Subject: Robot arm for panel lines

Hello,

We build handling lines for furniture and board plants and need a floor-mounted six-axis industrial robot arm, 1,500 a year.

It must carry 150 kg at the tool flange and reach 3.2 m from its upright axis to the centre of the wrist. The load's centre of gravity may lie 250 mm in front of the flange and 150 mm to one side. With that load at full reach, half a turn may take 3 s. We need at least 300° of turn. The arm must also carry its load over its own column, without turning round, until the wrist is 1 m behind the upright axis.

The foot stands on a plinth of 1,200 × 900 mm, on eight M24 bolts on an 800 mm circle, in pairs 15° apart at the four corners. Our lifting gear allows 1,600 kg for the arm with its gripper. Tools follow ISO 9409-1-160, with eleven M12 threads.

The supply is 400 V. Drives and controller stand in a separate cabinet, and their cables must plug in at the foot. The plants are dusty and get hosed down, so we ask for IP67. When the drives are dead, a fitter must be able to free one axis at a time; 24 V stays available.

Please include a gripper for our first job, on 6 bar air. It takes plywood panels of 930 × 500 × 12 mm and 2.4 kg by two openings, one of 24 × 52 mm and one of 76 × 12 mm, whose facing edges are 204 mm apart. It must not drop the panel if air or current fails.

Regards,
Line engineering

## Design

**What 150 kg at 3.2 m asks**

I size for a load centred 300 mm beyond the flange, a little more than asked. The flange is 200 mm from the wrist centre, so the load alone puts 150 × 9.81 × 2.09 m = 3.1 kN m on the elbow. With forearm and wrist I estimate 4.7 kN m there and about 12 kN m at the shoulder.

The links are 320 mm forward to the shoulder, 1,280 mm up to the elbow, then 200 mm up and 1,592.5 mm out to the wrist. The last two make a straight line of 1,605 mm. With the lower arm at its limit of 85°, reach is 320 + 1,275 + 1,605 = 3,200 mm.

**Folding over the column, within 1,600 kg**

| Choice | Taken | Rejected | Why it loses |
|---|---|---|---|
| Elbow drive | At the elbow, on a single-sided lower arm | At the shoulder, with parallel rods | The rods line up with the arm twice a turn, 180° apart. Level forward and level backward are already 180° apart |
| Shoulder balance | Springs | Counterweight | At 0.6 m it needs 6,800 / (9.81 × 0.6) = 1,155 kg |
| | | No balance | Needs a drive of twice the torque |
| Motors 5 and 6 | In the wrist | Behind the elbow, with nested shafts | The shafts fill the forearm, where cables must pass. The two motors weigh 13 kg and cost the elbow under 0.2 kN m |

The forearm swings past the lower arm's side. With the arm upright and the elbow at −180°, the wrist is 1,592 − 320 = 1,272 mm behind axis 1.

**Springs that take half the shoulder's load**

The balancer swings between two horns of the frame and pulls on the lower arm 220 mm from axis 2. With the arm upright, the pull passes through the axis and gives no torque. At 85° its lever is 214 mm.

Two packs of three nested springs work in series, with a sliding guide between them. A pack's rate is 72 + 43 + 27 = 142 N/mm, and each pack closes by 118 mm, so the pull rises from 15 to about 32 kN. That gives 32 × 0.214 = 6.8 kN m.

**Six drives**

| Axis | Holding need, kN m | Rated / peak, kN m | Ratio | Top speed |
|---|---|---|---|---|
| 1 | none; 5.8 to start | 4.9 / 12 | 220 | 100°/s |
| 2 | 5.7 beside the balancer | 6.0 / 15 | 265 | 90°/s |
| 3 | 4.7 | 4.9 / 12 | 236 | 90°/s |
| 4, 5 | 0.74 from the load | 1.15 / 2.8 | 165 | 170, 120°/s |
| 6 | 150 × 9.81 × 0.15 m = 0.22 | 0.6 / 1.5 | 140 | 190°/s |

Axes 1 to 3 each have the same bought 5 kW motor. At axis 2, 26 N m × 265 × 0.87 = 6.0 kN m. Bought cycloidal reducers with their own main bearings carry axes 1, 2, 3 and 6.

Half a turn at 100°/s takes 1.8 s, which leaves 1.2 s for run-up. I allow 4,000 kg m² for arm and load: 4,000 × 1.75 / 1.2 = 5.8 kN m.

The elbow's reducer is held to the lower arm's head by twenty M12 screws on a 138 mm circle. In class 12.9 they hold 20 × 72 kN × 0.15 × 0.069 m = 14.9 kN m by friction at full preload, against a peak of 12. That peak needs 58 kN in each screw, which a torque wrench's scatter can miss, so the tightening method must be settled before release.

**Gears round a cable passage**

Axis 4 needs an open centre, so a 55:1 gearhead beside it drives a 17-tooth pinion, an idler and a 51-tooth hollow wheel, all module 4. Axis 5 uses the same three gears, with its gearhead further back in the wrist housing. Eccentric idler pins and setting rings close each mesh from 0.16 to 0.02 mm of play.

Two angular-contact bearings 555 mm apart carry the forearm, so some 4 kN m of overhang becomes 7 kN at the rear one. In the wrist, a crossed roller bearing in the stiff gear cheek locates the tilt housing. The narrow cheek is too supple for thrust, so its roller bearing slides endwise.

**Pieces and processes at 1,500 a year**

| Pieces | Material | Process and what it asks |
|---|---|---|
| Base, frame, lower arm, arm housing, forearm tube, tilt housing, balancer housing, lid and eye | Ductile iron | Sand cast and machined: 1.5° draft, 3 mm stock, prints for cores |
| Forearm shaft, piston, spring guide | Ductile iron | Cast, then machined |
| Wrist housing, gear covers, wrist cover, motor cap | Aluminium A356 | Cast and milled; light at the arm's end |
| Gears, idler pins | 16MnCr5 | Case hardened and ground; gears hobbed with stock |
| Turning disc, trunnion, shafts, stop pin, rod guide, setting rings | 42CrMo4 | Turned |
| Balancer rod; springs | Hardened shaft steel; spring steel | Sawn from ground bar; coiled |
| Flat covers, connector plate | S235 | Laser cut |
| Brackets, hose arch, clamp and preload rings | S355 | Laser cut, some bent; the axis bracket, hose bracket and hose arch then have their edges broken by hand |
| Guard tube; gaskets | Acetal; NBR | Turned; die cut |
| Gripper fingers | Aluminium 6061-T6 | Milled |

**Cables through turning joints**

The harness plugs in at the back of the base and rises through axis 1, where ±170° of twist is spread over 0.9 m. It runs up the hollow lower arm, loops over the elbow and passes through the forearm. Motor 6's cables cross axis 5 in a free loop that winds onto a drum, so they bend and don't twist. Two 10 mm air hoses loop round the balancer and follow the arm to a valve under the elbow.

**Stops and freeing an axis**

Polyurethane buffers end axes 2 and 3 at 1.5° beyond their working range. On axis 1 a steel pin meets a lug at about 171°. A sealed box on the frame carries six buttons, one for each brake, fed from the 24 V.

**Holding the panel**

Each fingertip passes through an opening, presses on its edge and hooks 5 mm behind the panel. The jaws open by 7 mm, so the hooks clear by 2 mm. The valve needs current to open the gripper. Without air it keeps 180 N over both jaws, so 180 × 0.3 = 54 N of friction holds a 24 N panel, and the hooks back it up.

**Building and serving it**

1. Bolt reducer 1 into the base, and the frame with its stop pin onto the reducer. Add the guard tube, reducer 2, brackets and motors.
2. Hang the lower arm. Build the upper arm on a bench, set its meshes, and bolt it on.
3. Close the balancer in a press. A jacking screw in its breather's thread holds the eye out while the shaft goes in.
4. Draw in the harness, bolt on the bench-built wrist, plug its motors and close the covers.

A bent stop pin drops out through a notch in the base, with the frame in place. The arm must be supported before the balancer comes off or a brake is released.

**Check against the brief**

| Target | Verdict |
|---|---|
| 3.2 m reach | Met: 3,200 mm |
| 150 kg, 250 mm ahead and 150 mm aside | Not shown: on estimated weights, axes 2 and 3 have only 4 to 5% in hand. Both must be worked out from weighed links; if either falls short, its drive must grow |
| Half a turn in 3 s | To be tested: needs 5.8 of 12 kN m, but near 3,700 rpm at the motor, which must give 26 × 5.8 / 4.9 = 31 N m there; its maker's torque curve must show that first |
| 300° of turn | Met: 340° |
| Wrist 1 m behind | Met: 1,272 mm |
| Plinth 1,200 × 900 mm | Met in size: about 1,045 × 775 mm with the sockets. These reach 657 mm behind axis 1, so on a centred bolt circle they overhang by 57 mm; the buyer must say where it lies |
| 1,600 kg | Met: specified at 1,313 kg with gripper and panel; the drawn volumes come nearer 1,400 kg, so weigh the first one |
| Floor bolts, tool flange | Met: eight 30 mm holes on 800 mm, in pairs 15° apart; eleven M12 on 160 mm |
| 400 V, plugs at the foot | Met: 400 V motors; 500 V power socket and signal sockets in the base |
| IP67 | To be tested, and hosing too: IP67 covers dust and immersion, not jets |
| One axis freed at a time | Met for five axes, with 24 V present; open for axis 2 until its brake is specified and the 24 V feed matched to it |
| Panel kept without air or current | Met at rest by calculation; a hard stop is to be tested |

Weak spots that I accept or leave open:

- Axis 2 can't hold full reach on its rated torque without the balancer. Should the springs break, the brake must hold the loaded arm alone, and 1.3 times that load asks 1.3 × 12,000 / 265 = 59 N m. This need is missed: the model has no brake specified for it. Before release, the brake's size and current must be worked out and the brake tested at this torque. The motor's maker must confirm the room for it, and the 24 V feed, with its fuse, cable and button, must be matched to its current.
- Top speeds are for light loads; heavy lifts run slower.
- The springs reach some 670 MPa in shear before the coil's curvature is counted, so their life must be worked out with it, and needs a test.
- Gear flanks are ground by a contractor.
- Reducer sizes must be confirmed with their makers.

design.py (build123d, millimetres) builds the pieces and their assembly, and ends with product, the parts list, where each made piece names the folder of its shop programs. Its other words: bodies: what moves as one, the first standing still; joins: how the copies of a body hold; joints: a tree, each at 0 in the pose drawn; stops: copies that meet at the end of a range; loops: pins that close a linkage; couples: gears, screws, belts and cables; springs: their two ends; order: each copy with the way it comes from, and how far; show: about six seconds of the product at work; stands: false if it is held, hung or bolted down; mounted: what a wall, door or bench holds; yearly: how many are made in a year; spec: the ratings, loads, sizes and flows of such a product; drives: what moves each axis; tools: tool points with their payload; harnesses: wires and cables with their ends, holds and runs, cut to length; tolerances: datums, sizes and fits that matter, by piece. Part 1 of 5:

FILE: design.py
"""Six-axis industrial robot arm, 150 kg at 3.2 m, with a spring balancer and a gripper that holds a plywood panel."""

import math
from collections import namedtuple
from functools import cache

from build123d import *


# ---------------------------------------------------------------- how features are listed
# Each link has its own frame: x forward, y to the robot's left, z up, with the arm upright and the forearm level.
# An outline is a list of corners (u, v) or (u, v, radius); a profile is such a list in (radius, height).
WAYS = {"+X": (1, 0, 0), "-X": (-1, 0, 0), "+Y": (0, 1, 0), "-Y": (0, -1, 0), "+Z": (0, 0, 1), "-Z": (0, 0, -1)}
FLIP = Rot(180, 0, 0)
Metric = namedtuple("Metric", "pitch core clear head spot key")
M = {3: Metric(0.5, 2.5, 3.4, 5.5, 6.5, 2.5), 4: Metric(0.7, 3.3, 4.5, 7, 8, 3), 6: Metric(1, 5, 6.6, 10, 11, 5),
     8: Metric(1.25, 6.8, 9, 13, 15, 6), 10: Metric(1.5, 8.5, 11, 16, 18, 8), 12: Metric(1.75, 10.2, 13.5, 18, 20, 10),
     16: Metric(2, 14, 17.5, 24, 26, 14), 20: Metric(2.5, 17.5, 22, 30, 33, 17)}
# A machined round floor at place, open toward its z. kind: "bore" (with a lead-in), "pilot" (a bore to H7), "recess" or "facing"
Seat = namedtuple("Seat", "place d depth kind", defaults=("bore",))
FITS = ("bore", "pilot")
# A hole down from place. spot: a counterbore (diameter, height) above it; thread: (size, pitch, length)
Drilling = namedtuple("Drilling", "place d depth spot thread reamed", defaults=(None, None, False))


def face(x, y, z, way):
    """A place on a face that looks the given way."""
    return Plane((x, y, z), (0, 1, 0) if "X" in way else (1, 0, 0), WAYS[way]).location


def polar(radius, angle):
    return radius * math.cos(math.radians(angle)), radius * math.sin(math.radians(angle))


def spots(place, points):
    return [place * Pos(*point) for point in points]


def circle(place, pcd, angles, flat=math.inf):
    """Places on a bolt circle, none further along x than flat; a count stands for even steps that straddle x."""
    angles = [(k + 0.5) * 360 / angles for k in range(angles)] if isinstance(angles, int) else angles
    return spots(place, [(min(u, flat), v) for u, v in (polar(pcd / 2, angle) for angle in angles)])


def corners(place, length, width):
    return spots(place, [(u * length / 2, v * width / 2) for u, v in ((1, 1), (-1, 1), (-1, -1), (1, -1))])


def lifted(places, height):
    return [place * Pos(0, 0, height) for place in places]


def clearance(places, size, grip, sunk=0):
    return [Drilling(place, M[size].clear, grip + 1, (M[size].spot, sunk) if sunk else None) for place in places]


def tapped(places, size, length):
    return [Drilling(place, M[size].core, length + 2 * M[size].pitch, None, (size, M[size].pitch, length)) for place in places]


def oil_ports(places, depth, spot=(28, 12), beyond=3):
    return [Drilling(place, PLUG_D - PLUG_PITCH, depth, spot, (PLUG_D, PLUG_PITCH, PLUG_LENGTH + beyond)) for place in places]


def dowel_holes(places, dowel, play=0):
    return [Drilling(place, dowel[0] + play, dowel[1] / 2 + 0.5, reamed=True) for place in places]


def gauge_holes(*places):
    """Each axis has one in both of its links. A gauge with two pins enters the pair only at the axis's zero."""
    return [Drilling(place, *GAUGE_HOLE, reamed=True) for place in places]


def leaning(place, rise):
    """A place further up a side that has draft."""
    return place * Rot(0, DRAFT, 0) * Pos(rise, 0)


def struck_by(place, turn):
    """The face a buffer's length from this one, looking back at it, when its link has made this turn."""
    return turn * place * Pos(0, 0, BUFFER[2]) * FLIP


# ---------------------------------------------------------------- axes
SHOULDER_X, SHOULDER_Z, LOWER_ARM, ELBOW_RISE, FOREARM, FLANGE_X = 320, 780, 1280, 200, 1592.5, 200
A1, A2, A3, A4, A5, A6 = POSE = (29.5, -9, 46, -72, -106, -46)
RANGES = ((-170, 170), (-65, 85), (-180, 70), (-300, 300), (-130, 130), (-360, 360))
SPEEDS = (100, 90, 90, 170, 120, 190)
# The buffers of axes 2 and 3 meet OVERRUN degrees, some 4 mm, beyond the controller's limits. The screw lies on the buffer's steel plate,
# 22 under the struck face; rated torque squeezes a buffer by 9
BUFFER, BUFFER_PLATE, BUFFER_SCREW, OVERRUN = (30, 48, 32), 4, 6, 1.5
LINK_DOWEL, GAUGE_HOLE = (8, 16), (6, 8)  # dowels clock each link on its pilot
# A diamond pin bears only across the line to the pilot or dowel beside it: the arc of each land, its head under size and its shank over
DIAMOND_LAND, DIAMOND_UNDER, DIAMOND_OVER = 40, 0.01, 0.02
STOCK, LEAD_IN, GASKET, GASKET_SET = 3, 1, 1, 0.8  # machining stock; chamfer of bores; a gasket free and squeezed
DRAFT = 1.5  # degrees, on what a pattern forms
SQUEEZED = 0.8  # of its cord, an O-ring between two faces
PLUG_D, PLUG_PITCH, PLUG_LENGTH, PLUG_BOSS = 20, 1.5, 14, 40  # DIN 908 M20x1.5
SHEET, BEND_RADIUS = 6, 10
BEND = BEND_RADIUS + SHEET
SLIP, TIGHT = 0.16, 0.04  # play of a bought spigot in a large milled seat; interference of a bearing ring
# A motor's seat and its reducer's are H7 and the spigots h6 and j6, so that the input gear stands within 0.04 of the reducer's axis
SEAT_OVER, CASE_UNDER, MOTOR_UNDER = 0.02, 0.02, 0.01
CLAMP_FOOT, LOW_FOOT, CLAMP_BAND, CLAMP_WIDTH = 12, 4, 3, 16
CLAMP_STUD, LINE_STUD = 8, 6  # threads of the clamps' studs, each as long as it is thick
TRUNK_D, BRANCH_D, HOSES_D, TAIL_D, LINE_D = 27, 17, 21, 11, 9  # bores of the cable clamps

# ---------------------------------------------------------------- bought drives
Motor = namedtuple("Motor", "side across length flange spigot holes screw shaft shaft_length key rotor gap pinion")
MAIN_MOTOR = Motor(160, 212, 210, 16, 130, 132, 10, 32, 45, 10, 106, 48, 36)  # 5 kW, 26 N m
# Its stator fills the case to a thin jacket: an air gap of 100 x 118 gives the rated torque at 14 kPa, which needs no fan
MAIN_MOTOR_ROOMS, MOTOR_JACKET = ((146, 24, 142), (100, 146, 178), (70, 181, 200)), 4
WRIST_MOTOR = Motor(100, 132, 175, 12, 80, 81, 8, 19, 32, 6, 54, 38, 20)  # 2.5 kW, 8 N m
FLANGE_MOTOR = Motor(90, 118, 132, 12, 70, 71, 8, 19, 32, 6, 50, 38, 20)  # 1.6 kW, 5 N m
MOTOR_AMPS, BRAKE_AMPS = (10, 10, 10, 5, 5, 3.5), (0.75, 0.75, 0.75, 0.4, 0.4, 0.4)
# tail: the depth at which a case narrows behind its cycloid discs, and its diameter from there on
Reducer = namedtuple("Reducer", "ratio nose flange flange_top flange_foot body length carrier pilot bore case_bolts output_bolts dowels tail", defaults=(None,))
MOTOR_1_RADIUS, MOTOR_1_ANGLE, FRAME_PCD, FRAME_BOLT_X = 140, 125, 244, 98
# Twenty bolts ring the turntable, in a straight row where the shoulder overhangs; in the gap under motor 1 a dowel and a diamond pin
# set its pinion to the reducer
FRAME_BOLT_ANGLES, FRAME_DOWEL_ANGLES = (tuple(MOTOR_1_ANGLE + 7.5 + 15 * k for k in steps) for steps in (range(2, 22), (1, 22)))
FRAME_BOLTS = (16, FRAME_PCD, FRAME_BOLT_ANGLES, FRAME_BOLT_X)
REDUCER_1 = Reducer(220, 416, 480, 84, 112, 400, 152, 350, 160, 110, (12, 450, 24), FRAME_BOLTS, (FRAME_PCD, FRAME_DOWEL_ANGLES))
REDUCER_2 = Reducer(265, 260, 335, 64, 86, 280, 160, 232, 140, 0, (12, 310, 32), (16, 192, 18), (164, (0,)))
# The elbow's unit is of the RV-500N class, 4900 N m. Its carrier is tapped to suit the arm's head, and its tail passes under the forearm's shaft
REDUCER_3 = Reducer(236, 260, 325, 16, 36, 280, 140, 212, 90, 0, (12, 304, 28), (12, 138, 20), (110, (0,)), (92, 246))
REDUCER_6 = Reducer(140, 142, 180, 12, 28, 140, 70, 116, 50, 0, (8, 162, 12), (8, 80, 12), (100, (0,)))
PILOT = 5  # height of the carriers' spigots
GEARHEAD_RATIO, GEARHEAD_D, GEARHEAD_BODY, GEARHEAD_SPIGOT, GEARHEAD_SEAT, GEARHEAD_LENGTH = 55, 110, 128, 64, 70, 85
GEARHEAD_PCD, GEARHEAD_BOLTS, GEARHEAD_GRIP, GEARHEAD_SHAFT = 92, 8, 10, 46
GEARHEAD_ANGLES = [side + 22.5 * (k - 1.5) for side in (0, 180) for k in range(GEARHEAD_BOLTS // 2)]  # four a side, where the idler doesn't cover them
SPLINES, SPLINE_CORE, SPLINE_D, SPLINE_WIDTH = 8, 32, 36, 6  # ISO 14 8 x 32 x 36
GEARHEAD_RING = (102, 2)  # bore and cord of the O-ring in the gearhead's face, outside its screws
ANGLE_DROP, ANGLE_REACH = 98, 60  # from the angle gearhead's output face to its motor's axis and face

# ---------------------------------------------------------------- spur gears of axes 4 and 5, in heights under the cover's face
# The teeth are hobbed with stock, case hardened, and then ground to 0.015 of run-out by a contractor; they are drawn as ground.
MODULE, BACKLASH, ROOT_FILLET, WHEEL_TEETH, IDLER_TEETH, PINION_TEETH = 4, 0.08, 2.2, 51, 41, 17
# At the centres drawn, where the gears slide in, each mesh has 0.16 of play. With the cover off an eccentric closes it to 0.02: first the idler's pin,
# turned some 30 degrees by the flats on its stem, then, with the gearhead's screws slack, the ring round its spigot by a pin wrench in the ring's tab.
PIN_THROW, RING_THROW = 0.4, 1.5
WHEEL_TO_IDLER, IDLER_TO_PINION = MODULE * (WHEEL_TEETH + IDLER_TEETH) / 2, MODULE * (IDLER_TEETH + PINION_TEETH) / 2
TEETH_TOP, TEETH_FOOT, GEAR_FLOOR, GEAR_BEARING, GEARHEAD_FACE, HUB_FACE = 8, -34, -38, -56, -58, -68
WHEEL_TIP, IDLER_TIP, PINION_TIP = (MODULE * (teeth + 2) / 2 for teeth in (WHEEL_TEETH, IDLER_TEETH, PINION_TEETH))
HUB_BEARING, NOSE_BEARING, CABLE_BEARING, IDLER_BEARING = (120, 150, 16), (160, 200, 20), (80, 110, 16), (63, 80, 25)
HUB_SEAL, NOSE_SEAL, SLEEVE_SEAL, TRUNNION_SEAL = (125, 140, 7), (170, 200, 12), (60, 80, 8), (80, 100, 7)
HUB_SHOULDER_D, BEARING_TOP = 127, GEAR_BEARING + HUB_BEARING[2]
# bore, outside and thickness; it is ground to suit, to preload the two bearings of axis 4 and to nip the inner ring of axis 5
PRELOAD_RING = (120.5, HUB_SHOULDER_D, 2)
HUB_SHOULDER = BEARING_TOP + PRELOAD_RING[2]
HUB_PILOT, WHEEL_PCD, WHEEL_BOLTS, WHEEL_SUNK, WHEEL_DOWEL_ANGLES = 76, 96, 10, 21, (0, 144)
WHEEL = [(31, TEETH_TOP), (WHEEL_TIP, TEETH_TOP), (WHEEL_TIP, TEETH_FOOT), (HUB_SHOULDER_D / 2, TEETH_FOOT), (HUB_SHOULDER_D / 2, HUB_SHOULDER), (60.02, HUB_SHOULDER),
         (60.02, HUB_FACE + 1), (59, HUB_FACE), (37.98, HUB_FACE), (37.98, -71.4), (37.4, -72), (31, -72), (30, -71), (30, TEETH_TOP - 1)]
IDLER_FLOOR, IDLER_BOSS, THRUST_WASHER = -27, 96, (63.1, 90, 1)
IDLER = [(56, TEETH_TOP), (IDLER_TIP, TEETH_TOP), (IDLER_TIP, TEETH_FOOT), (56, TEETH_FOOT), (52, -25.9), (41, -25.9), (39.975, -24.9), (39.975, -1.3), (41, -0.3),
         (52, -0.3)]
PINION_FOOT, PINION_FLOOR, END_WASHER = -40, -6, (13, 37, 3)
PINION = [(19, TEETH_TOP), (PINION_TIP, TEETH_TOP), (PINION_TIP, TEETH_FOOT), (27, TEETH_FOOT), (27, PINION_FOOT), (16.5, PINION_FOOT),
          (15.99, PINION_FOOT + 0.5), (15.99, PINION_FLOOR), (19, PINION_FLOOR)]
RING_FLOOR, RING_COLLAR, RING_TAB = -39, 37, (52, 48, 3)  # the collar's radius; the tab's reach, width and thickness
RING_LOCK, RING_SET, RING_TRAVEL, RING_FILLET = 45, 10, 12, 5  # radius of the lock screw's slot, the turn to its middle, and the degrees each way from there
RING_FOOT, RING_BORE_DEPTH = GEARHEAD_FACE + 0.5 - RING_FLOOR, 9
SETTING_RING = [(30, RING_FOOT), (34.7, RING_FOOT), (34.99, RING_FOOT + 0.6), (34.99, 0), (RING_TAB[0], 0), (RING_TAB[0], RING_TAB[2]), (30, RING_TAB[2])]
RING_BORE = Seat(Pos(RING_THROW, 0, RING_FOOT + RING_BORE_DEPTH) * FLIP, GEARHEAD_SPIGOT, RING_BORE_DEPTH)
RING_SCREW = Pos(*polar(RING_LOCK, RING_SET - 90))
WRENCH_HOLES = [Drilling(place, 4, RING_TAB[2] + 1) for place in circle(Pos(0, 0, RING_TAB[2]), 2 * RING_LOCK, (-115, -65))]
# The hub bearing of axis 5 is a crossed roller bearing, and locates the tilt housing both ways: a screwed ring clamps its outer ring into the
# gear cheek, and the wheel's screws its inner ring onto the sleeve that the seal runs on.
CLAMP_RING, CLAMP_RING_PCD, CLAMP_RING_BOLTS, CLAMP_RING_NIP = (141, 186, 5), 168, 12, 0.1
CLAMP_RING_SCREWS, SUNK_HEAD = circle(Pos(0, 0, CLAMP_RING[2]), CLAMP_RING_PCD, CLAMP_RING_BOLTS), 2.24  # an ISO 10642 head, in diameters
SLEEVE_LENGTH = GEAR_BEARING - HUB_FACE
SEAL_SLEEVE = [(60, 0), (62, 0), (62.5, 1.5), (62.5, SLEEVE_LENGTH - 1.5), (HUB_SHOULDER_D / 2, SLEEVE_LENGTH - 1.5), (HUB_SHOULDER_D / 2, SLEEVE_LENGTH),
               (60.5, SLEEVE_LENGTH), (60, SLEEVE_LENGTH - 0.5)]
PIN_D, PIN_DEPTH, RACEWAY_D = 50, 18, IDLER_BEARING[0] - 0.02
PIN_TOP, PIN_FOOT, RACEWAY = GASKET_SET + PIN_DEPTH, IDLER_FLOOR - PIN_DEPTH + 0.5, (IDLER_FLOOR + 0.3, GASKET_SET - 0.3)
# The pin's stem passes through the cover; a spanner holds it by its flats while a sealing nut draws the pin against the cover, and so locks it.
STEM_D, STEM_PITCH, STEM_THREAD, STEM_TOP, STEM_FLATS, LOCK_NUT = 16, 1.5, (22.5, 39), 45, 10, (24, 11)  # the nut: across flats and height
IDLER_PIN = [(0, STEM_TOP), (6, STEM_TOP), (6.5, STEM_TOP - 0.5), (6.5, STEM_THREAD[1]), (7, STEM_THREAD[1]), (STEM_D / 2, STEM_THREAD[1] - 1), (STEM_D / 2, PIN_TOP),
             (24.4, PIN_TOP), (24.99, PIN_TOP - 0.6), (24.99, PIN_FOOT + 0.6), (24.4, PIN_FOOT), (0, PIN_FOOT)]
COVER_DOWEL, DOWEL_STEPS = (8, 24), (1, 3, 5, 8, 10, 12)  # six dowels between the rim's screws hold the cover against the idler's load
# They are tight in the case and slide in the cover. In both, their holes are finished in the clamping that bores the pin's seat, and lie within a zone of DOWEL_POSITION.
DOWEL_PLAY, DOWEL_POSITION = 0.1, 0.07
CABLE_SLEEVE = [(27.5, 40), (29.2, 40), (30.02, 38), (30.02, -30), (29.2, -32), (27.5, -32), (26, -30.5), (26, 38.5)]
WHEEL_SCREWS = circle(Pos(0, 0, TEETH_TOP - WHEEL_SUNK), WHEEL_PCD, WHEEL_BOLTS)
WHEEL_DOWELS = circle(Pos(0, 0, HUB_FACE), WHEEL_PCD, WHEEL_DOWEL_ANGLES)
WHEEL_HOLES = [*clearance(WHEEL_SCREWS, 10, TEETH_TOP - WHEEL_SUNK - HUB_FACE, WHEEL_SUNK), *dowel_holes([place * FLIP for place in WHEEL_DOWELS], LINK_DOWEL)]
CASE_WALL, COVER_THICK, COVER_ROOM, COVER_BOSS, COVER_GRIP = 15, 18, 11, 28, 7
Train = namedtuple("Train", "idler pinion rounds screws plugs")  # rounds: circles (u, v, radius) that the case is drawn round
PINION_4_RADIUS, PINION_4_ANGLE = 185, -16
IDLER_4_ANGLE = PINION_4_ANGLE + math.degrees(math.acos(
    (PINION_4_RADIUS ** 2 + WHEEL_TO_IDLER ** 2 - IDLER_TO_PINION ** 2) / (2 * PINION_4_RADIUS * WHEEL_TO_IDLER)))
IDLER_4, PINION_4 = polar(WHEEL_TO_IDLER, IDLER_4_ANGLE), polar(PINION_4_RADIUS, PINION_4_ANGLE)
TRAIN_4 = Train(IDLER_4, PINION_4, ((0, 0, 124), (*PINION_4, 70), (*IDLER_4, 106)), 14, ((215, -40), (130, 115)))
IDLER_5, PINION_5 = (-WHEEL_TO_IDLER, 0), (-WHEEL_TO_IDLER - IDLER_TO_PINION, 0)
TRAIN_5 = Train(IDLER_5, PINION_5, ((0, 0, 124), (*IDLER_5, 105), (*PINION_5, 70), (*IDLER_5, 105)), 14, ((-105, 76), (-105, -76)))

# ---------------------------------------------------------------- base
SEAM_Z, BASE_SOLE = 312, 8
BASE_SHELF = SEAM_Z - REDUCER_1.flange_foot
BASE_DRUM = [(0, BASE_SOLE), (335, BASE_SOLE), (300, 150, 8), (322, 156, 4), (322, 168, 5), (294, 176, 8), (288, 238, 10), (255, 244), (0, 244)]
BASE_ROOM = [(0, -10), (321, -10), (283, 150, 20), (250, 165, 20), (0, 165)]
STOP_POCKET_PCD, STOP_POCKET_D, STOP_POCKET_Z = 572, 45, 182
STOP_POCKET_ANGLES = [side * (22.5 + 15 * k) for side in (1, -1) for k in range(10)]
# The rearmost pocket on the left is widened to a notch; with axis 1 turned over it, the stop pin drops out of its socket
PIN_NOTCH_ANGLE, PIN_NOTCH = max(STOP_POCKET_ANGLES), ((238, 320), (-35, 35), 3)
FOOT = [(302, -STOCK), (441, -STOCK), (439, 62, 14), (325, 163, 20), (262, 163)]
FOOT_WIDTH, FOOT_ANGLES, FOOT_POCKET, FOOT_TOP = 214, (45, 135, 225, 315), (125, 171, 24), 60
FOOT_ROOM = ((264, 349), (-88, 88), 18)
ANCHOR_PCD = 800  # eight M24 floor bolts, in pairs 15 degrees apart
BASE_NOSE = [(250, 170), (290, 150), (324, BASE_SOLE), (377, BASE_SOLE), (372, 40, 20), (330, 150, 60), (306, 252, 10), (250, 252)]
BASE_NOSE_WIDTH, BASE_NOSE_ROOM = 114, ((256, 284), (-38, 38), (140, 188))
TAIL_X, TAIL_WIDTH, TAIL_TOP, TAIL_WALL = -623, 300, 170, 17  # the cable box
TAIL_SECTION = [(-TAIL_WIDTH / 2 - 4, BASE_SOLE), (TAIL_WIDTH / 2 + 4, BASE_SOLE), (TAIL_WIDTH / 2, TAIL_TOP, 18), (-TAIL_WIDTH / 2, TAIL_TOP, 18)]
STOP_RADIUS, STOP_LUG = 268, ((259, 47, 304), (244, 94, 261))  # inner radius, width and top of the lug and of its root
TAIL_FACE = face(TAIL_X, 0, (TAIL_TOP + BASE_SOLE) / 2, "-X")
TAIL_SCREWS = corners(TAIL_FACE, 283, 110) + spots(TAIL_FACE, [(0, 72.5), (0, -72.5)])
TAIL_PLATE = (300, 162, 18)
POWER_SOCKET, SIGNAL_SOCKET, VALVE_SOCKET, AIR_INLETS = (30, 0), (105, -44), (-82, 22), ((-62, -20), (-102, -20))
POWER_CUTOUT, POWER_FIXING, SOCKET_HOLE = (112, 35), (130, 32), 20  # heavy-duty housing of size 24B
EARTH_AT, EARTH_LUG = face(40, 48, 0, "-Z"), 2  # inside the connector plate, on bare metal
BASE_CLAMP, BASE_HOSE_CLAMP = face(-400, 30, TAIL_TOP - TAIL_WALL, "-Z"), face(-400, -65, TAIL_TOP - TAIL_WALL, "-Z")
DRAIN_AT, DRAIN_LENGTH, DRAIN_WAY = face(241, 0, 222, "+X"), 50, 40  # a pipe leads the oil port of reducer 1 out through the nose
BASE_SEATS = [Seat(Pos(0, 0, BASE_SHELF), REDUCER_1.flange + 6, 56, "recess"), Seat(Pos(0, 0, 160), REDUCER_1.body + SLIP, BASE_SHELF - 160),
              *[Seat(place, 300, STOCK + 1, "facing") for place in circle(face(0, 0, 0, "-Z"), 756, FOOT_ANGLES)],
              Seat(TAIL_FACE, 400, STOCK + 1, "facing")]
JACK_HOLES = [Drilling(place, M[10].core, FOOT_TOP + 6) for place in circle(Pos(0, 0, FOOT_TOP + 2), ANCHOR_PCD, FOOT_ANGLES)]
BASE_HOLES = [*tapped(circle(Pos(0, 0, BASE_SHELF), *REDUCER_1.case_bolts[1:]), 12, 25),
              *[Drilling(place, 30, FOOT_TOP + 1, (50, 4)) for place in
                circle(Pos(0, 0, FOOT_TOP), ANCHOR_PCD, [angle + side * 7.5 for angle in FOOT_ANGLES for side in (1, -1)])],
              *tapped(circle(Pos(0, 0, STOP_POCKET_Z), STOP_POCKET_PCD - 14, STOP_POCKET_ANGLES), 12, 16),
              *tapped(TAIL_SCREWS, 6, 14), *gauge_holes(Pos(0, 258, 244)),
              *tapped([hole.place for hole in JACK_HOLES], 20, 32),  # the whole robot is lifted by four eyes in the feet
              *clearance([place * Pos(0, 0, -TAIL_WALL) * FLIP for place in (BASE_CLAMP, BASE_HOSE_CLAMP)], 8, TAIL_WALL)]

# ---------------------------------------------------------------- frame
TURNTABLE_D, FRAME_FLOOR, DECK_Z, UPRIGHT_X, BARREL_Y = 416, SEAM_Z + MAIN_MOTOR.gap, 425, 150, -45
BOWL = {380: [(235, -95, 70), (235, 80, 70), (100, 190, 90), (-185, 185, 150), (-185, -195, 130), (100, -195, 90)],
        415: [(335, -140, 30), (345, 60, 40), (200, 190, 60), (-215, 212, 140), (-225, -245, 50), (150, -215, 90)],
        470: [(400, -185, 20), (415, 60, 30), (300, 166, 30), (-215, 214, 140), (-225, -250, 50), (200, -215, 90)],
        636: [(520, -150, 12), (520, -8, 14), (330, 140, 30), (-215, 170, 140), (-225, -220, 50), (300, -185, 90)],
        651: [(520, -148, 12), (520, -8, 14), (330, 136, 30), (-215, 166, 140), (-225, -218, 50), (300, -183, 90)]}
SKIRT = {326: [(-90, -100, 10), (-170, -100, 10), (-175, -232, 30), (-90, -226, 30)],
         420: [(170, -100, 10), (-215, -100, 10), (-228, -249, 30), (170, -218, 30)]}
SCOOP = [(-300, DECK_Z), (132, DECK_Z, 300), (300, 468, 250), (410, 540, 250), (474, 644), (492, 656), (492, 720), (-300, 720)]
LEDGE_RELIEF, LEDGE_RELIEF_Y = [(430, 629), (540, 635), (540, 720), (430, 720)], -97  # the arm's beam stays clear while its buffer is squeezed
SKIRT_BEAD, SKIRT_BEAD_D = (Vector(-85, -225, 342), Vector(120, -218, 412)), 16
SHOULDER_BARREL = [(0, BARREL_Y), (185, BARREL_Y, 4), (185, 42, 45), (140, 76, 40), (112, 91), (0, 91)]
SHOULDER_PAD, LIFTING_BOSS, STOP_BOSS = ((440, 518), (-44, -10), (640, 723)), ((248, 355), (-36, 30), (935, 992)), ((215, 395), (-92, 28), (398, 500))
BOARD_BOX, BOARD_ROOM = ((UPRIGHT_X - 2, 340), (60, 178), (436, 668)), ((172, 316), (95, 200), (460, 644))
UPRIGHT_ROOM = {z: [(120, -22), (front, -22, 6), (front, shoulder, 6), (side, 74, 15), (120, 74)] for z, front, shoulder, side in
                ((400, 235, 50, 205), (470, 385, 45, 345), (632, 484, -8, 378))}
BARREL_WALL_D, GALLERY = 346, [(0, FRAME_FLOOR + STOCK), (186, FRAME_FLOOR + STOCK, 12), (186, 405, 12), (137, 405), (137, 446), (0, 446)]
SIDE_ROOMS = [((-172, -92), (-214, -90), (366, 402)), ((285, 362), (-72, -16), (420, 450)), ((-240, -80), (115, 240), (372, 440))]
BOARD_COVER_Y, BOARD_COVER = 175, (180, 220, 10)
BALANCER_X, BALANCER_Y, BALANCER_Z = -349, -190, 655
HORN_IN, HORN_OUT = 169, 204  # from the balancer's middle
YOKE_SIDE = [(-100, 385), (-195, 500, 150), (-240, 600, 100), (-258, 690, 30), (-365, 722, 55), (-420, 645, 55), (-340, 500, 200), (-225, 385)]
YOKE_FOOT, YOKE_THROAT = 395, 452
HUB_Y = -130  # the face of the shoulder reducer's carrier
REDUCER_2_AT = face(SHOULDER_X, HUB_Y, SHOULDER_Z, "-Y")
MOTOR_1_AT = Pos(*polar(MOTOR_1_RADIUS, MOTOR_1_ANGLE), FRAME_FLOOR) * Rot(0, 0, MOTOR_1_ANGLE - 90)
MOTOR_2_AT = face(SHOULDER_X, HUB_Y + REDUCER_2.length + MAIN_MOTOR.gap, SHOULDER_Z, "+Y") * Rot(0, 0, 180)
HORNS = [face(BALANCER_X, BALANCER_Y - HORN_OUT, BALANCER_Z, "-Y"), face(BALANCER_X, BALANCER_Y + HORN_OUT, BALANCER_Z, "+Y")]
BUSH = (50, 55, 32, 68, 2)  # bore, outside, length, flange and its thickness
STOP_AT = face(STOP_RADIUS, 0, 384, "-Z")
STOP_SOCKET_D, STOP_SOCKET, STOP_COLLAR = 40, 70, 90  # an overrun bends the pin, which is then changed, and leaves its socket whole
STOP_PIN = [(0, -STOP_SOCKET), (19, -STOP_SOCKET), (19.97, 1 - STOP_SOCKET), (19.97, 1), (21, 3), (21, 112), (17, 118), (0, 118)]
# A screw from the frame's left side holds the pin high in its socket, where an overrun doesn't bend it
STOP_SCREW_RISE, STOP_SCREW_GRIP, STOP_SCREW_SUNK = 40, 88, 55
STOP_PIN_TAPS = tapped([face(0, -STOP_SOCKET_D / 2, -STOP_SCREW_RISE, "-Y")], 12, 26)
STOP_SCREW = clearance([STOP_AT * STOP_PIN_TAPS[0].place * Pos(0, 0, STOP_SCREW_GRIP)], 12, STOP_SCREW_GRIP + 1, STOP_SCREW_SUNK)
PINION_1_AT, PINION_1_WAY, TURNTABLE_RING = face(*polar(MOTOR_1_RADIUS, MOTOR_1_ANGLE), SEAM_Z, "-Z"), 50, (58, 3)
OIL_WAY = ((SHOULDER_X - 12, SHOULDER_X + 12), (-4, 44), (SHOULDER_Z + 40, SHOULDER_Z + 149))  # from the filler to the back of the shoulder reducer
GUARD_D = 100
GUARD_TUBE = [(48, 4), (54, 4), (54, 0), (50.04, 0), (50.04, -42.3), (50.4, -42.3), (50.4, -45), (49.5, -50), (49.5, -196), (47, -196), (45, -194),
              (45, 1)]  # its barb snaps under the turntable
BOARD_X, BOARD_Z = sum(BOARD_ROOM[0]) / 2, sum(BOARD_ROOM[2]) / 2
BOARD_FACE = face(BOARD_X, BOARD_COVER_Y, BOARD_Z, "+Y")
BOARD_COVER_SCREWS = corners(Pos(), 162, 202) + spots(Pos(), [(81, 0), (-81, 0)])
BOARD_THICK, STANDOFF, BOARD_EDGE = 1.6, 10, 5
MEASURING_BOARD, BRAKE_BOARD, BATTERY = (132, 80), (116, 48), (72, 32, 20)
MEASURING_AT, BRAKE_AT, BATTERY_AT = (face(BOARD_X, BOARD_ROOM[1][0], z, "+Y") for z in (541, 610, 482))
MEASURING_POSTS, BRAKE_POSTS = (corners(Pos(), length - 2 * BOARD_EDGE, width - 2 * BOARD_EDGE) for length, width in (MEASURING_BOARD, BRAKE_BOARD))
BOARD_POSTS = [MEASURING_AT * post for post in MEASURING_POSTS] + [BRAKE_AT * post for post in BRAKE_POSTS]
BATTERY_EARS = [(42, 0), (-42, 0)]
GROMMET_AT, GROMMET_D, GROMMET_BORE = face(BOARD_BOX[0][0], 140, 584, "-X"), 40, 22
BUTTONS, BUTTON_D, BUTTON_PITCH = spots(Pos(0, 0, SHEET), [(22 * k - 55, -76) for k in range(6)]), 12, 1
DECK_SCREWS = spots(Pos(0, 0, DECK_Z), [(-75, -200), (-45, -200), (-15, -200), (15, -200)])
HORN_SCREWS = spots(HORNS[0], [(70, -28), (70, 0)])
FRAME_PLUGS = [face(SHOULDER_X, 0, 990, "+Z"), face(SHOULDER_X + 88, 76, SHOULDER_Z - 88, "+Y")]
FILLER_1_AT = face(-92, 224, 336, "+Y")  # oil reaches reducer 1 along the way of its pinion, and stands level with this hole
FRAME_BOLT_SUNK = 17
MOTOR_2_SEAT = Seat(MOTOR_2_AT * Pos(0, 0, -10), MAIN_MOTOR.spigot + SEAT_OVER, 10, "pilot")
REDUCER_2_SEAT = Seat(REDUCER_2_AT * Pos(0, 0, -REDUCER_2.length - 2), REDUCER_2.body + SEAT_OVER, REDUCER_2.length + 2 - REDUCER_2.flange_foot, "pilot")
FRAME_SEATS = [Seat(face(0, 0, SEAM_Z, "-Z"), TURNTABLE_D + 10, STOCK + 1, "facing"), Seat(face(0, 0, SEAM_Z + PILOT + 1, "-Z"), REDUCER_1.pilot + 1.5 * SLIP, PILOT + 1),
               Seat(MOTOR_1_AT, MAIN_MOTOR.across + 4, 80, "recess"), Seat(Pos(0, 0, FRAME_FLOOR), GUARD_D + 30, STOCK + 1, "recess"),
               Seat(Pos(0, 0, SEAM_Z), GUARD_D, MAIN_MOTOR.gap), Seat(MOTOR_1_AT * Pos(0, 0, -10), MAIN_MOTOR.spigot + SEAT_OVER, 10, "pilot"),
               Seat(REDUCER_2_AT * Pos(0, 0, -REDUCER_2.flange_foot), REDUCER_2.flange + 10, 14, "recess"),
               REDUCER_2_SEAT, Seat(MOTOR_2_AT, MAIN_MOTOR.across + 4, 14, "recess"), MOTOR_2_SEAT,
               Seat(BOARD_FACE, 290, 18, "facing"), Seat(HORNS[0] * Pos(30, -20), 260, STOCK + 1, "facing"), Seat(HORNS[1], 80, STOCK + 1, "recess"),
               *[Seat(horn * Pos(0, 0, HORN_IN - HORN_OUT - 1), BUSH[1], HORN_OUT - HORN_IN + 1) for horn in HORNS],
               Seat(STOP_AT, 52, 8, "recess"), Seat(STOP_AT * Pos(0, 0, -STOP_SOCKET), STOP_SOCKET_D, STOP_SOCKET),
               Seat(PINION_1_AT * Pos(0, 0, -SQUEEZED * TURNTABLE_RING[1]), TURNTABLE_RING[0] + 2 * TURNTABLE_RING[1], SQUEEZED * TURNTABLE_RING[1], "recess")]
FRAME_SCREWS = circle(Pos(0, 0, FRAME_FLOOR - FRAME_BOLT_SUNK), *REDUCER_1.output_bolts[1:])
FRAME_DOWELS = circle(Pos(0, 0, SEAM_Z), *REDUCER_1.dowels)
DECK_CLAMP = Pos(62, -195, DECK_Z) * Rot(0, 0, 90)
FRAME_EYE = Pos(275, -3, LIFTING_BOSS[2][1])  # each heavy link has a thread for a lifting eye
# The harness rises 0.9 m along axis 1 before a bracket on the back of the barrel grips it, and so twists 190 degrees a metre
MAST_X, MAST_Y, MAST_FOOT_Z, MAST_TOP = 132, 9, (730, 810), 1030
MAST_PAD, MAST_SCREWS = ((MAST_X, 160), (-42, 12), MAST_FOOT_Z), [face(MAST_X, -26, z, "-X") for z in (745, 795)]
MAST_LEG = [(MAST_X - BEND, MAST_FOOT_Z[0]), (MAST_X - BEND, MAST_FOOT_Z[1]), (72, MAST_FOOT_Z[1], 15), (18, MAST_TOP + 18, 8), (-18, MAST_TOP + 18, 8),
            (10, MAST_FOOT_Z[0], 15)]
MAST_CLAMPS = [place * Rot(0, 0, 90) for place in (face(0, MAST_Y - SHEET, MAST_TOP, "-Y"), face(80, MAST_Y, 770, "+Y"))]
FRAME_HOLES = [*clearance(FRAME_SCREWS, 16, MAIN_MOTOR.gap - FRAME_BOLT_SUNK, FRAME_BOLT_SUNK + STOCK), *dowel_holes([place * FLIP for place in FRAME_DOWELS], LINK_DOWEL),
               *tapped([FRAME_EYE], 20, 32), *gauge_holes(face(0, TURNTABLE_D / 2, 340, "+Y"), Pos(SHOULDER_X, -22, LIFTING_BOSS[2][1])),
               *tapped(circle(REDUCER_2_AT * Pos(0, 0, -REDUCER_2.flange_foot), *REDUCER_2.case_bolts[1:]), 12, 26),
               *[hole for at in (MOTOR_1_AT, MOTOR_2_AT) for hole in tapped(corners(at, MAIN_MOTOR.holes, MAIN_MOTOR.holes), 10, 27)],
               *tapped([BOARD_FACE * screw for screw in BOARD_COVER_SCREWS], 6, 14), *tapped(BOARD_POSTS, 3, 8),
               *tapped(spots(BATTERY_AT, BATTERY_EARS), 4, 9), *tapped(DECK_SCREWS + HORN_SCREWS + MAST_SCREWS + [DECK_CLAMP], 8, 15),
               Drilling(GROMMET_AT, GROMMET_D, 26), *oil_ports(FRAME_PLUGS[1:], 46, (28, 16))]
FRAME_FILLERS = [*oil_ports(FRAME_PLUGS[:1], 72), *oil_ports([FILLER_1_AT], 98, (28, 4))]
HARNESS_FOOT = [(-90, -215, 6), (30, -215, 6), (30, -150, 10), (99, -120, 10), (99, 45, 6), (61, 45), (61, -60), (61, -95, 10), (-5, -130, 10), (-5, -185, 8),
                (-90, -185, 6)]
HARNESS_WALL_X, HARNESS_WALL = 45, [(-50, BEND), (45, BEND), (45, 49, 6), (-50, 49, 6)]
AXIS_1_HOSE_CLAMP = face(HARNESS_WALL_X, 22, DECK_Z + 33, "-X") * Rot(0, 0, 90)
DRESS_X, DRESS_Y = -312, BALANCER_Y - HORN_OUT
DRESS_ARM = [(DRESS_X + BEND, 612), (20, 618, 6), (20, 672, 6), (-35, 672, 8), (-45, 722, 8), (-85, 722, 8), (-95, 668, 8), (DRESS_X + BEND, 668)]
DRESS_PLATE = [(DRESS_Y - BEND, 612), (DRESS_Y - BEND, 668), (-419, 668), (-445, 680, 10), (-445, 752, 8), (-500, 752, 8), (-520, 700, 10), (-520, 610, 15), (-490, 565, 15),
               (-500, 498, 8), (-415, 498, 8), (-415, 612)]
ARCH_THICK = 8
ARCH = [(-477, 690, 4), (-477, 790, 120), (-390, 893, 90), (-170, 893, 5), (-170, 867, 5), (-379, 867, 70), (-451, 781, 96), (-451, 690, 4)]
ARCH_SCREWS = [face(DRESS_X + SHEET, -464, z, "+X") for z in (705, 735)]
DRESS_CLAMPS = [face(DRESS_X - ARCH_THICK, -195, 880, "-X"), face(DRESS_X - ARCH_THICK, -345, 880, "-X"), face(-65, DRESS_Y - SHEET, 706, "-Y")]
DRESS_SPARE_HOLES = [(-455, 622), (-440, 562), (-465, 562), (-432, 515), (-456, 515), (-480, 515)]

# ---------------------------------------------------------------- lower arm
HUB_PLATE, HEAD_Y, HEAD_PLATE, CROWN_Y = 28, -138, 50, -200  # the mould parts at the crown
# height, inner and outer side, half depth at the outer side, the crown and the inner side
BEAM = [(10, -106, -288, 144, 156, 146), (150, -100, -292, 104, 142, 126), (330, -100, -298, 84, 123, 106), (690, -118, -310, 78, 111, 96),
        (990, -136, -320, 76, 106, 92), (1260, -146, -329, 66, 94, 80)]
BEAM_ROOM = [(60, -162, -276, 80, 112, 104), (170, -158, -279, 80, 117, 106), (330, -114, -285, 71, 109, 94), (690, -131, -297, 67, 98, 86),
             (990, -149, -307, 65, 93, 82), (1160, -156, -312, 60, 85, 75)]
HUB = [(0, -69), (141, -69), (141.6, -92, 6), (159, -102, 10), (161.5, CROWN_Y), (159, -310), (0, -310)]
HUB_ROOM = [(0, HUB_Y - HUB_PLATE - 2), (147, HUB_Y - HUB_PLATE - 2, 14), (149, -320), (0, -320)]
HEAD = [(0, HEAD_Y + STOCK), (107.5, HEAD_Y + STOCK), (109, CROWN_Y), (100, -270), (0, -270)]
HEAD_ROOM = [(0, HEAD_Y - HEAD_PLATE - 2), (80, HEAD_Y - HEAD_PLATE - 2, 4), (86, -280), (0, -280)]
HUB_SLANT = [(-208, -180), (-295, 165), (-340, 165), (-340, -180)]
ARM_FLAT = -324
HEAD_STEP = [(ARM_FLAT, 900), (ARM_FLAT, 1124), (-256, 1185, 40), (-252, 1420), (-345, 1420), (-345, 900)]
CABLE_NOTCH = ((-56, 56), (-350, -250), (1060, 1165))
CRANK, CRANK_ANGLE = 220, math.degrees(math.atan2(SHOULDER_Z - BALANCER_Z, SHOULDER_X - BALANCER_X))
CRANK_X, CRANK_Z = polar(-CRANK, CRANK_ANGLE)
EAR_ROUNDS, EAR_GAP, EAR_OUT, EAR_IN = ((CRANK_X, CRANK_Z, 52), (-80, -5, 105)), 48, 48, 70
CRANK_AT = face(CRANK_X, BALANCER_Y, CRANK_Z, "-Y")
SHAFT_D, CRANK_SOCKET, BOSS_THROUGH = 50, 34, 22
EYE_ROOM = 5  # between the ears the hub is hollowed so far clear of the balancer's eye
ARM_CLAMPS, ARM_HOSE_CLAMPS = ([face(x, max(-270 - z / 30, ARM_FLAT + BOSS_THROUGH), z, "+Y") * Rot(0, 0, 90) for z in heights]
                               for x, heights in ((22, (270, 720, 960)), (-30, (270, 540, 990))))
ARM_CLAMP_SCREWS = [place * Pos(0, 0, -BOSS_THROUGH) * FLIP for place in ARM_CLAMPS + ARM_HOSE_CLAMPS]
HEAD_POST = ((-32, 32), (-276, HEAD_Y - HEAD_PLATE), (LOWER_ARM - 11, LOWER_ARM + 11))  # holds the cables on the elbow's axis
HEAD_CLAMP, HEAD_HOSE_CLAMP = (face(x, HEAD_POST[1][0], LOWER_ARM, "-Y") * Rot(0, 0, 90) for x in (19, -19))
DAMPER_PAD = ((86, 114), (613, 677), 4)
DAMPER, ARM_DAMPERS = (46, 52, 16), [leaning(face(DAMPER_PAD[0][1], CROWN_Y, 645, "+X"), 48)]  # it fends off the tool
# The arm has two lugs on its inner side. The lower carries a buffer on both flanks, which meet pads of the frame. The upper stands outside the elbow's
# flange, and meets two buffers on the arm housing; its flanks are radial, and its outer edge is bevelled to pass the gear case of axis 4
SHOULDER_LUG, SHOULDER_LUG_Y = [(110, 136, 5), (110, 207, 14), (91, 232, 10), (66, 232, 6), (66, 166, 8)], -57
ELBOW_LUG_RADII, ELBOW_LUG_ANGLE, ELBOW_LUG_Y, ELBOW_BUFFER_RADIUS = (169, 219), 12, -109, 192
ELBOW_LUG = [(*polar(ELBOW_LUG_RADII[end], side * ELBOW_LUG_ANGLE - 90), 3) for end, side in ((0, -1), (1, -1), (1, 1), (0, 1))]
ELBOW_LUG_BEVEL = [(ELBOW_LUG_Y, -192), (-126, -216), (ELBOW_LUG_Y, -216)]
SHOULDER_BUFFERS = [leaning(face(SHOULDER_LUG[corner][0], CROWN_Y, z, side), 125) for corner, z, side in ((3, 200, "-X"), (0, 165, "+X"))]
ELBOW_FLANKS = [leaning(Rot(0, turn, 0) * face(0, CROWN_Y, -ELBOW_BUFFER_RADIUS, side), 80) for turn, side in ((ELBOW_LUG_ANGLE, "-X"), (-ELBOW_LUG_ANGLE, "+X"))]
SHOULDER_STOPS = [struck_by(buffer, Pos(SHOULDER_X, 0, SHOULDER_Z) * Rot(0, end + math.copysign(OVERRUN, end), 0)) for buffer, end in zip(SHOULDER_BUFFERS, RANGES[1])]
ELBOW_BUFFERS = [struck_by(flank, Rot(0, -end - math.copysign(OVERRUN, end), 0)) for flank, end in zip(ELBOW_FLANKS, RANGES[2])]
SHOULDER_STOP_PADS = [(0, ((-20, 85), (-24, 20), (-60, 0))), (0, ((32, 85), (-55, 0), (-48, 0))), (1, ((-20, 35), (-21, 27), (-60, 0)))]
PAD_ROOM = ((MAST_X - 1, 600), (-200, 200), (500, 1000))  # the rear pad stays clear of the tool that reaches the turntable's bolts
ELBOW_PAD_WIDTH, ELBOW_PADS_THICK = 50, (50, 40)
ARM_EYE, ARM_FLAT_AT = Pos(0, -160, LOWER_ARM + 108.5), Pos(88, -252, 1100) * Rot(0, 0, -14) * face(0, 0, 0, "+X")
ARM_SPARE_TAPS = [face(56, -295, z, "-Y") for z in (202, 230)]
ARM_BOSS, ARM_BOSS_D, ARM_FRONT_TAPS = face(-4, ARM_FLAT, 975, "-Y"), 40, [face(x, y, 1120, "+X") for x, y in ((100, -195), (95, -170))]
ARM_RIB, ARM_RIB_Y = ((-72, 72), (339, 351), 4), -302
HUB_AT, HEAD_AT = face(0, HUB_Y, 0, "+Y"), face(0, HEAD_Y, LOWER_ARM, "+Y")
HUB_SCREWS = circle(face(0, HUB_Y - HUB_PLATE, 0, "-Y"), *REDUCER_2.output_bolts[1:])
HEAD_SCREWS = circle(face(0, HEAD_Y - HEAD_PLATE, LOWER_ARM, "-Y"), *REDUCER_3.output_bolts[1:])
LUG_END = face(88, SHOULDER_LUG_Y, 186, "+Y")

ARM_SEATS = [Seat(LUG_END, 130, STOCK + 1, "facing"), Seat(HUB_AT * Pos(0, 0, 58), 296, STOCK + 1, "facing"), Seat(HUB_AT, REDUCER_2.nose + 4, 58),
             Seat(HUB_AT * Pos(0, 0, -PILOT - 1), REDUCER_2.pilot + SLIP, PILOT + 1),
             Seat(HEAD_AT, 230, STOCK + 1, "facing"), Seat(HEAD_AT * Pos(0, 0, -PILOT - 1), REDUCER_3.pilot, PILOT + 1),
             Seat(CRANK_AT * Pos(0, 0, EAR_OUT), 74, STOCK + 1, "recess"), Seat(CRANK_AT * Pos(0, 0, -CRANK_SOCKET), SHAFT_D, EAR_OUT + CRANK_SOCKET)]
ARM_TOOLING_HOLES = [Drilling(face(-40, -288 - z / 30, z, "-Y"), 9, 205) for z in (195, 420, 645, 870)]
ARM_HOLES = [*clearance(HUB_SCREWS, 16, HUB_PLATE, 4), *clearance(HEAD_SCREWS, 12, HEAD_PLATE, 4), *clearance(ARM_CLAMP_SCREWS, 8, BOSS_THROUGH),
             *tapped(ARM_DAMPERS, 8, 13), *tapped(SHOULDER_BUFFERS, BUFFER_SCREW, 14),
             *tapped([HEAD_CLAMP, HEAD_HOSE_CLAMP], 8, 11), *tapped(ARM_SPARE_TAPS, 8, 8), *tapped([ARM_BOSS], 12, 12), *tapped(ARM_FRONT_TAPS, 6, 7),
             *dowel_holes(circle(HUB_AT, *REDUCER_2.dowels) + circle(HEAD_AT, *REDUCER_3.dowels), LINK_DOWEL), *tapped([ARM_EYE], 12, 21),
             *gauge_holes(Pos(0, -82, HUB[2][0]), face(-108, -150, LOWER_ARM, "-X"))]
CRANK_TAPS = tapped([CRANK_AT * Pos(0, 0, -CRANK_SOCKET)], 16, EAR_IN - CRANK_SOCKET)

# ---------------------------------------------------------------- balancer, along its rod from the rear shafts
BALANCER_REAR, SPRING_WALL, BALANCER_NOSE, BALANCER_BORE, TRUNNION_FACE, TRUNNION_SOCKET = -318, 298, 338, 256, 166, 15
SPRING_SPIGOT, ROD_GUIDE_D = 60, 70  # radius of the seats that centre the inner springs; bore of the nose
BALANCER_SHELL = [(0, BALANCER_REAR - STOCK), (148, BALANCER_REAR - STOCK), (148, BALANCER_REAR + 40, 6), (142, BALANCER_REAR + 50, 6), (142, -170, 6), (150, -162, 6), (150, -140, 6),
                  (143, -130, 6), (144, -75, 30), (157, -50, 30), (157, 170, 8), (163, 180, 8), (163, 200, 5), (159, 208, 5), (167, 222, 8), (167, 272, 25),
                  (142, 311, 16), (126, 313, 5), (121, 319, 5), (106, 320, 5), (101, 325, 5), (60, 327, 6), (53, BALANCER_NOSE + STOCK), (0, BALANCER_NOSE + STOCK)]
BALANCER_ROOM = [(0, BALANCER_REAR - 18), (125, BALANCER_REAR - 18), (125, BALANCER_REAR + 17), (129, BALANCER_REAR + 22), (129, -72, 30), (143, -44, 30),
                 (145, 166, 8), (149, 180, 8), (149, 196, 8), (146, 208, 8), (147, 262, 20), (128, SPRING_WALL, 4), (SPRING_SPIGOT - 1, SPRING_WALL),
                 (SPRING_SPIGOT - 3, SPRING_WALL - 6), (0, SPRING_WALL - 6)]
LID_PCD, LID_BOLTS, LID_GRIP = 276, 8, 12
LID = [(0, -14), (60, -14, 40), (116, -2), (116, 6), (127, 6), (127.85, 5), (127.85, 0), (148, 0), (148, 1 - LID_GRIP), (147, -LID_GRIP), (122, -LID_GRIP),
       (62, -27, 40), (24, -27, 4), (20, -35), (0, -35)]
# In place of the lid's breather a jacking screw pushes on the piston's screw, and holds the eye out against the springs while its shaft is put in or drawn.
JACK_AT = face(0, 0, LID[-1][1], "-Z")
JACK_PORT = [Drilling(JACK_AT, PLUG_D - PLUG_PITCH, 28, None, (PLUG_D, PLUG_PITCH, LID[0][1] - LID[-1][1]))]
ROD_D, ROD_LENGTH, EYE_SHANK, EYE_D, EYE_WIDTH, EYE_BEARING = 50, 644, 105, 116, 40, (50, 90, 23)
EYE_NECK = [(0, 50), (19, 50), (19, 66, 10), (32, 88, 10), (32, EYE_SHANK + STOCK), (0, EYE_SHANK + STOCK)]
PISTON = [(11, -16), (123, -16), (124, -15), (124, 3), (123, 4), (SPRING_SPIGOT, 4), (SPRING_SPIGOT, 14), (SPRING_SPIGOT - 2, 16), (26, 16), (25.03, 15),
          (25.03, 0), (11, 0)]
PISTON_SEAT, GUIDE_HALF, GUIDE_HUB = 4, 6, 32
# A tube in the nose carries the rod on two bushes 125 apart, with grease between them and a wiper in front. It slips into the nose, and its head is
# screwed down on flange sealant. Pressing a bush in closes its bore by about 0.05, which leaves 0.09 of play.
BUSH_PLAY, BUSH_TIGHT = 0.14, 0.06
ROD_BUSH, WIPER, ROD_GUIDE_END, ROD_GUIDE_HEAD = (ROD_D + BUSH_PLAY, 55 + BUSH_TIGHT, 40), (50, 58, 6), 178.5, 350
ROD_BUSH_Z = (ROD_GUIDE_END, ROD_GUIDE_HEAD - WIPER[2] - 0.5 - ROD_BUSH[2])
ROD_GUIDE = [(29.5, ROD_GUIDE_HEAD), (51, ROD_GUIDE_HEAD), (52, ROD_GUIDE_HEAD - 1), (52, BALANCER_NOSE), (34.98, BALANCER_NOSE), (34.98, 292), (34, 288),
             (34, ROD_GUIDE_END + 1), (33, ROD_GUIDE_END), (28.5, ROD_GUIDE_END), (27.5, ROD_GUIDE_END + 1), (27.5, ROD_BUSH_Z[0] + ROD_BUSH[2]),
             (26.5, ROD_BUSH_Z[0] + ROD_BUSH[2]), (26.5, ROD_BUSH_Z[1]), (27.5, ROD_BUSH_Z[1]), (27.5, ROD_BUSH_Z[1] + ROD_BUSH[2]),
             (29, ROD_BUSH_Z[1] + ROD_BUSH[2]), (29, ROD_GUIDE_HEAD - 0.5)]
ROD_GUIDE_TAPS, ROD_GUIDE_GRIP = tapped(circle(Pos(0, 0, BALANCER_NOSE), 86, 4), 6, 13), 5
ROD_GUIDE_HOLES = clearance(lifted([tap.place for tap in ROD_GUIDE_TAPS], ROD_GUIDE_GRIP), 6, ROD_GUIDE_GRIP, ROD_GUIDE_HEAD - BALANCER_NOSE - ROD_GUIDE_GRIP)
SPRING_GUIDE = [(28.5, GUIDE_HUB), (36, GUIDE_HUB), (40, 11), (SPRING_SPIGOT - 1, 11), (SPRING_SPIGOT, GUIDE_HALF), (122, GUIDE_HALF), (124, 4), (124, -4),
                (122, -GUIDE_HALF), (SPRING_SPIGOT, -GUIDE_HALF), (SPRING_SPIGOT - 1, -11), (40, -11), (37, -26), (28.5, -26), (27.5, -25), (27.5, GUIDE_HUB - 1)]
Coil = namedtuple("Coil", "outer wire coils free")
# two packs of three nested coils: 15 kN with the arm upright, 32 kN at the end of the stroke
# each is pressed solid once before it is fitted (750 MPa in shear, against 670 at work); the free lengths are those after that
COILS = {"Outer": Coil(250, 24, 4, 380), "Middle": Coil(196, 19, 5.5, 397), "Inner": Coil(152, 15, 7.25, 402)}
REAR_SHAFT_LENGTH, FRONT_SHAFT_LENGTH, SHAFT_GRIP = HORN_OUT + BUSH[4] + 0.3 - TRUNNION_FACE + TRUNNION_SOCKET, EAR_OUT + CRANK_SOCKET + 0.2, 51
REAR_SHAFT, FRONT_SHAFT = ([(8.75, 0), (24, 0), (24.98, 1), (24.98, length), (35, length), (35, length + 7), (34, length + 8), (14, length + 8),
                            (14, SHAFT_GRIP), (8.75, SHAFT_GRIP)] for length in (REAR_SHAFT_LENGTH, FRONT_SHAFT_LENGTH))
EYE_SPACER = [(25.1, 0), (29.5, 0), (30, 0.5), (30, 11.5), (29.5, 12), (25.1, 12)]  # faced to suit the cast clevis
TRUNNIONS = [face(0, -TRUNNION_FACE, 0, "-Y"), face(0, TRUNNION_FACE, 0, "+Y")]
TRUNNION_BOSS = [(0, -36), (45, -36), (47, -24), (45, STOCK), (0, STOCK)]
LID_AT = face(0, 0, BALANCER_REAR, "-Z")
BALANCER_SEATS = [Seat(LID_AT, 306, STOCK + 1, "facing"), Seat(LID_AT * Pos(0, 0, -24), BALANCER_BORE, 24),
                  Seat(Pos(0, 0, BALANCER_NOSE), 120, STOCK + 1, "facing"), Seat(Pos(0, 0, SPRING_WALL - 7), ROD_GUIDE_D, BALANCER_NOSE - SPRING_WALL + 7),
                  *[Seat(place, 104, STOCK + 1, "facing") for place in TRUNNIONS],
                  *[Seat(place, SHAFT_D, TRUNNION_SOCKET) for place in lifted(TRUNNIONS, -TRUNNION_SOCKET)]]
LID_TAPS, TRUNNION_TAPS = tapped(circle(LID_AT, LID_PCD, LID_BOLTS), 8, 16), tapped(lifted(TRUNNIONS, -TRUNNION_SOCKET), 16, 23)
# The can is shut: plugs close the six holes by which it is held for machining; the lid has a gasket and a membrane to breathe through
NOSE_PLUG = (8, 1, 8)  # DIN 906 M8x1: diameter, pitch and length
NOSE_PORTS = [Drilling(place, NOSE_PLUG[0] - NOSE_PLUG[1], 30, None, (*NOSE_PLUG[:2], NOSE_PLUG[2] + 4)) for place in circle(Pos(0, 0, 327), 160, range(15, 360, 60))]
BALANCER_EYE_AT = face(-160, 0, 30, "-X")
BALANCER_EYE_TAPS = tapped([BALANCER_EYE_AT], 12, 20)
LID_HOLES = clearance(circle(face(0, 0, -LID_GRIP, "-Z"), LID_PCD, LID_BOLTS), 8, LID_GRIP)
EYE_END = face(0, 0, -EYE_SHANK, "-Z")
EYE_SEATS = [Seat(face(0, EYE_BEARING[2] / 2, 0, "-Y"), EYE_BEARING[1] - 0.06, (EYE_WIDTH + EYE_BEARING[2]) / 2), Seat(EYE_END, 76, STOCK + 1, "facing")]
EYE_HOLES = tapped([EYE_END], 20, 30)
ROD_HOLES = tapped([face(0, 0, 0, "-Z"), Pos(0, 0, ROD_LENGTH)], 20, 40)

# ---------------------------------------------------------------- arm housing and forearm
NOSE_X, NOSE_SEAT_X, GEAR_4_X, TUBE_X, COLLAR_X = 440, 400, -193, 360, 825
MOTOR_3_Y, ELBOW_SEAT = HEAD_Y + REDUCER_3.length + MAIN_MOTOR.gap, 44
# The barrel takes the reducer's flange
ELBOW_BARREL = [(0, -105), (165.5, -105), (168, 0), (167.4, 24, 14), (122, MOTOR_3_Y + STOCK, 12), (0, MOTOR_3_Y + STOCK)]
# The barrel's wall dips under the forearm's shaft, whose thick end passes over it on its way in: the saddle's two diameters about axis 4
ELBOW_SADDLE = (124, 146)
# The motor's wall is cored to the thickness of the barrel that feeds it, and has a boss (diameter, length) behind each screw
MOTOR_3_WALL, MOTOR_3_BOSS = 12, (22, 26)
ELBOW_ROOM = [(0, -62), (144, -62, 2), (154, -48, 10), (154, 17, 10), (120, MOTOR_3_Y - MOTOR_3_WALL, 6), (0, MOTOR_3_Y - MOTOR_3_WALL)]
HOUSING_BARREL = [(0, -145), (118, -145), (112, -110, 60), (101, -70, 60), (101, 140, 150), (122, 250, 80), (122, 402, 10), (114, 414, 6), (114, NOSE_X + STOCK),
                  (0, NOSE_X + STOCK)]
HOUSING_ROOM = [(0, -160), (69, -160), (69, -118, 6), (85, -105, 10), (85, 135, 120), (107, 248, 60), (107, 368, 12), (94, 385, 6), (94, 450), (0, 450)]
HOUSING_WEB, HOUSING_WEB_Y = [(-20, -120, 20), (150, -70, 30), (345, 92, 30), (345, 190, 10), (-140, 190, 10), (-140, 40, 60)], (-92, 14)
WEB_POCKET, WEB_POCKET_Y = [(196, 20, 10), (275, 76, 6), (152, 81, 10)], -30
HOUSING_TOP_PAD, HOUSING_SIDE_PAD, HOUSING_LUG = ((330, 398), (-52, 30), (290, 326)), ((110, 192), (120, 172), 12), ((62, 100), (-78, 10), (-172, -70))
HOUSING_RIB, HOUSING_RIB_WIDTH = ((-125, 220), (288, 309), 3), 44
NOSE_PAD, NOSE_PAD_Y = ((295, 390), (236, 262), 6), -122
NOSE_PAD_TAPS = [face(x, NOSE_PAD_Y, sum(NOSE_PAD[1]) / 2, "-Y") for x in (315, 370)]
REDUCER_3_AT = face(0, HEAD_Y, 0, "-Y")
MOTOR_3_AT = face(0, MOTOR_3_Y, 0, "+Y")
MOTOR_3_SCREWS = corners(MOTOR_3_AT, MAIN_MOTOR.holes, MAIN_MOTOR.holes)
GEARS_4 = face(GEAR_4_X, 0, ELBOW_RISE, "-X")
NOSE_AT = face(NOSE_X, 0, ELBOW_RISE, "+X")
HOUSING_PLUGS, HOUSING_EYE = [face(0, 0, -170, "-Z")], Pos(130, 0, ELBOW_RISE + 112)
ELBOW_BRACKET_Z, ELBOW_WALL_X = HOUSING_TOP_PAD[2][1], 424
ELBOW_FOOT = [(340, -48, 6), (390, -48, 10), (396, -118, 4), (ELBOW_WALL_X - BEND, -118), (ELBOW_WALL_X - BEND, 22), (340, 22, 6)]
ELBOW_WALL = [(-118, BEND), (22, BEND), (22, 44, 6), (-40, 48, 10), (-118, 48, 6)]
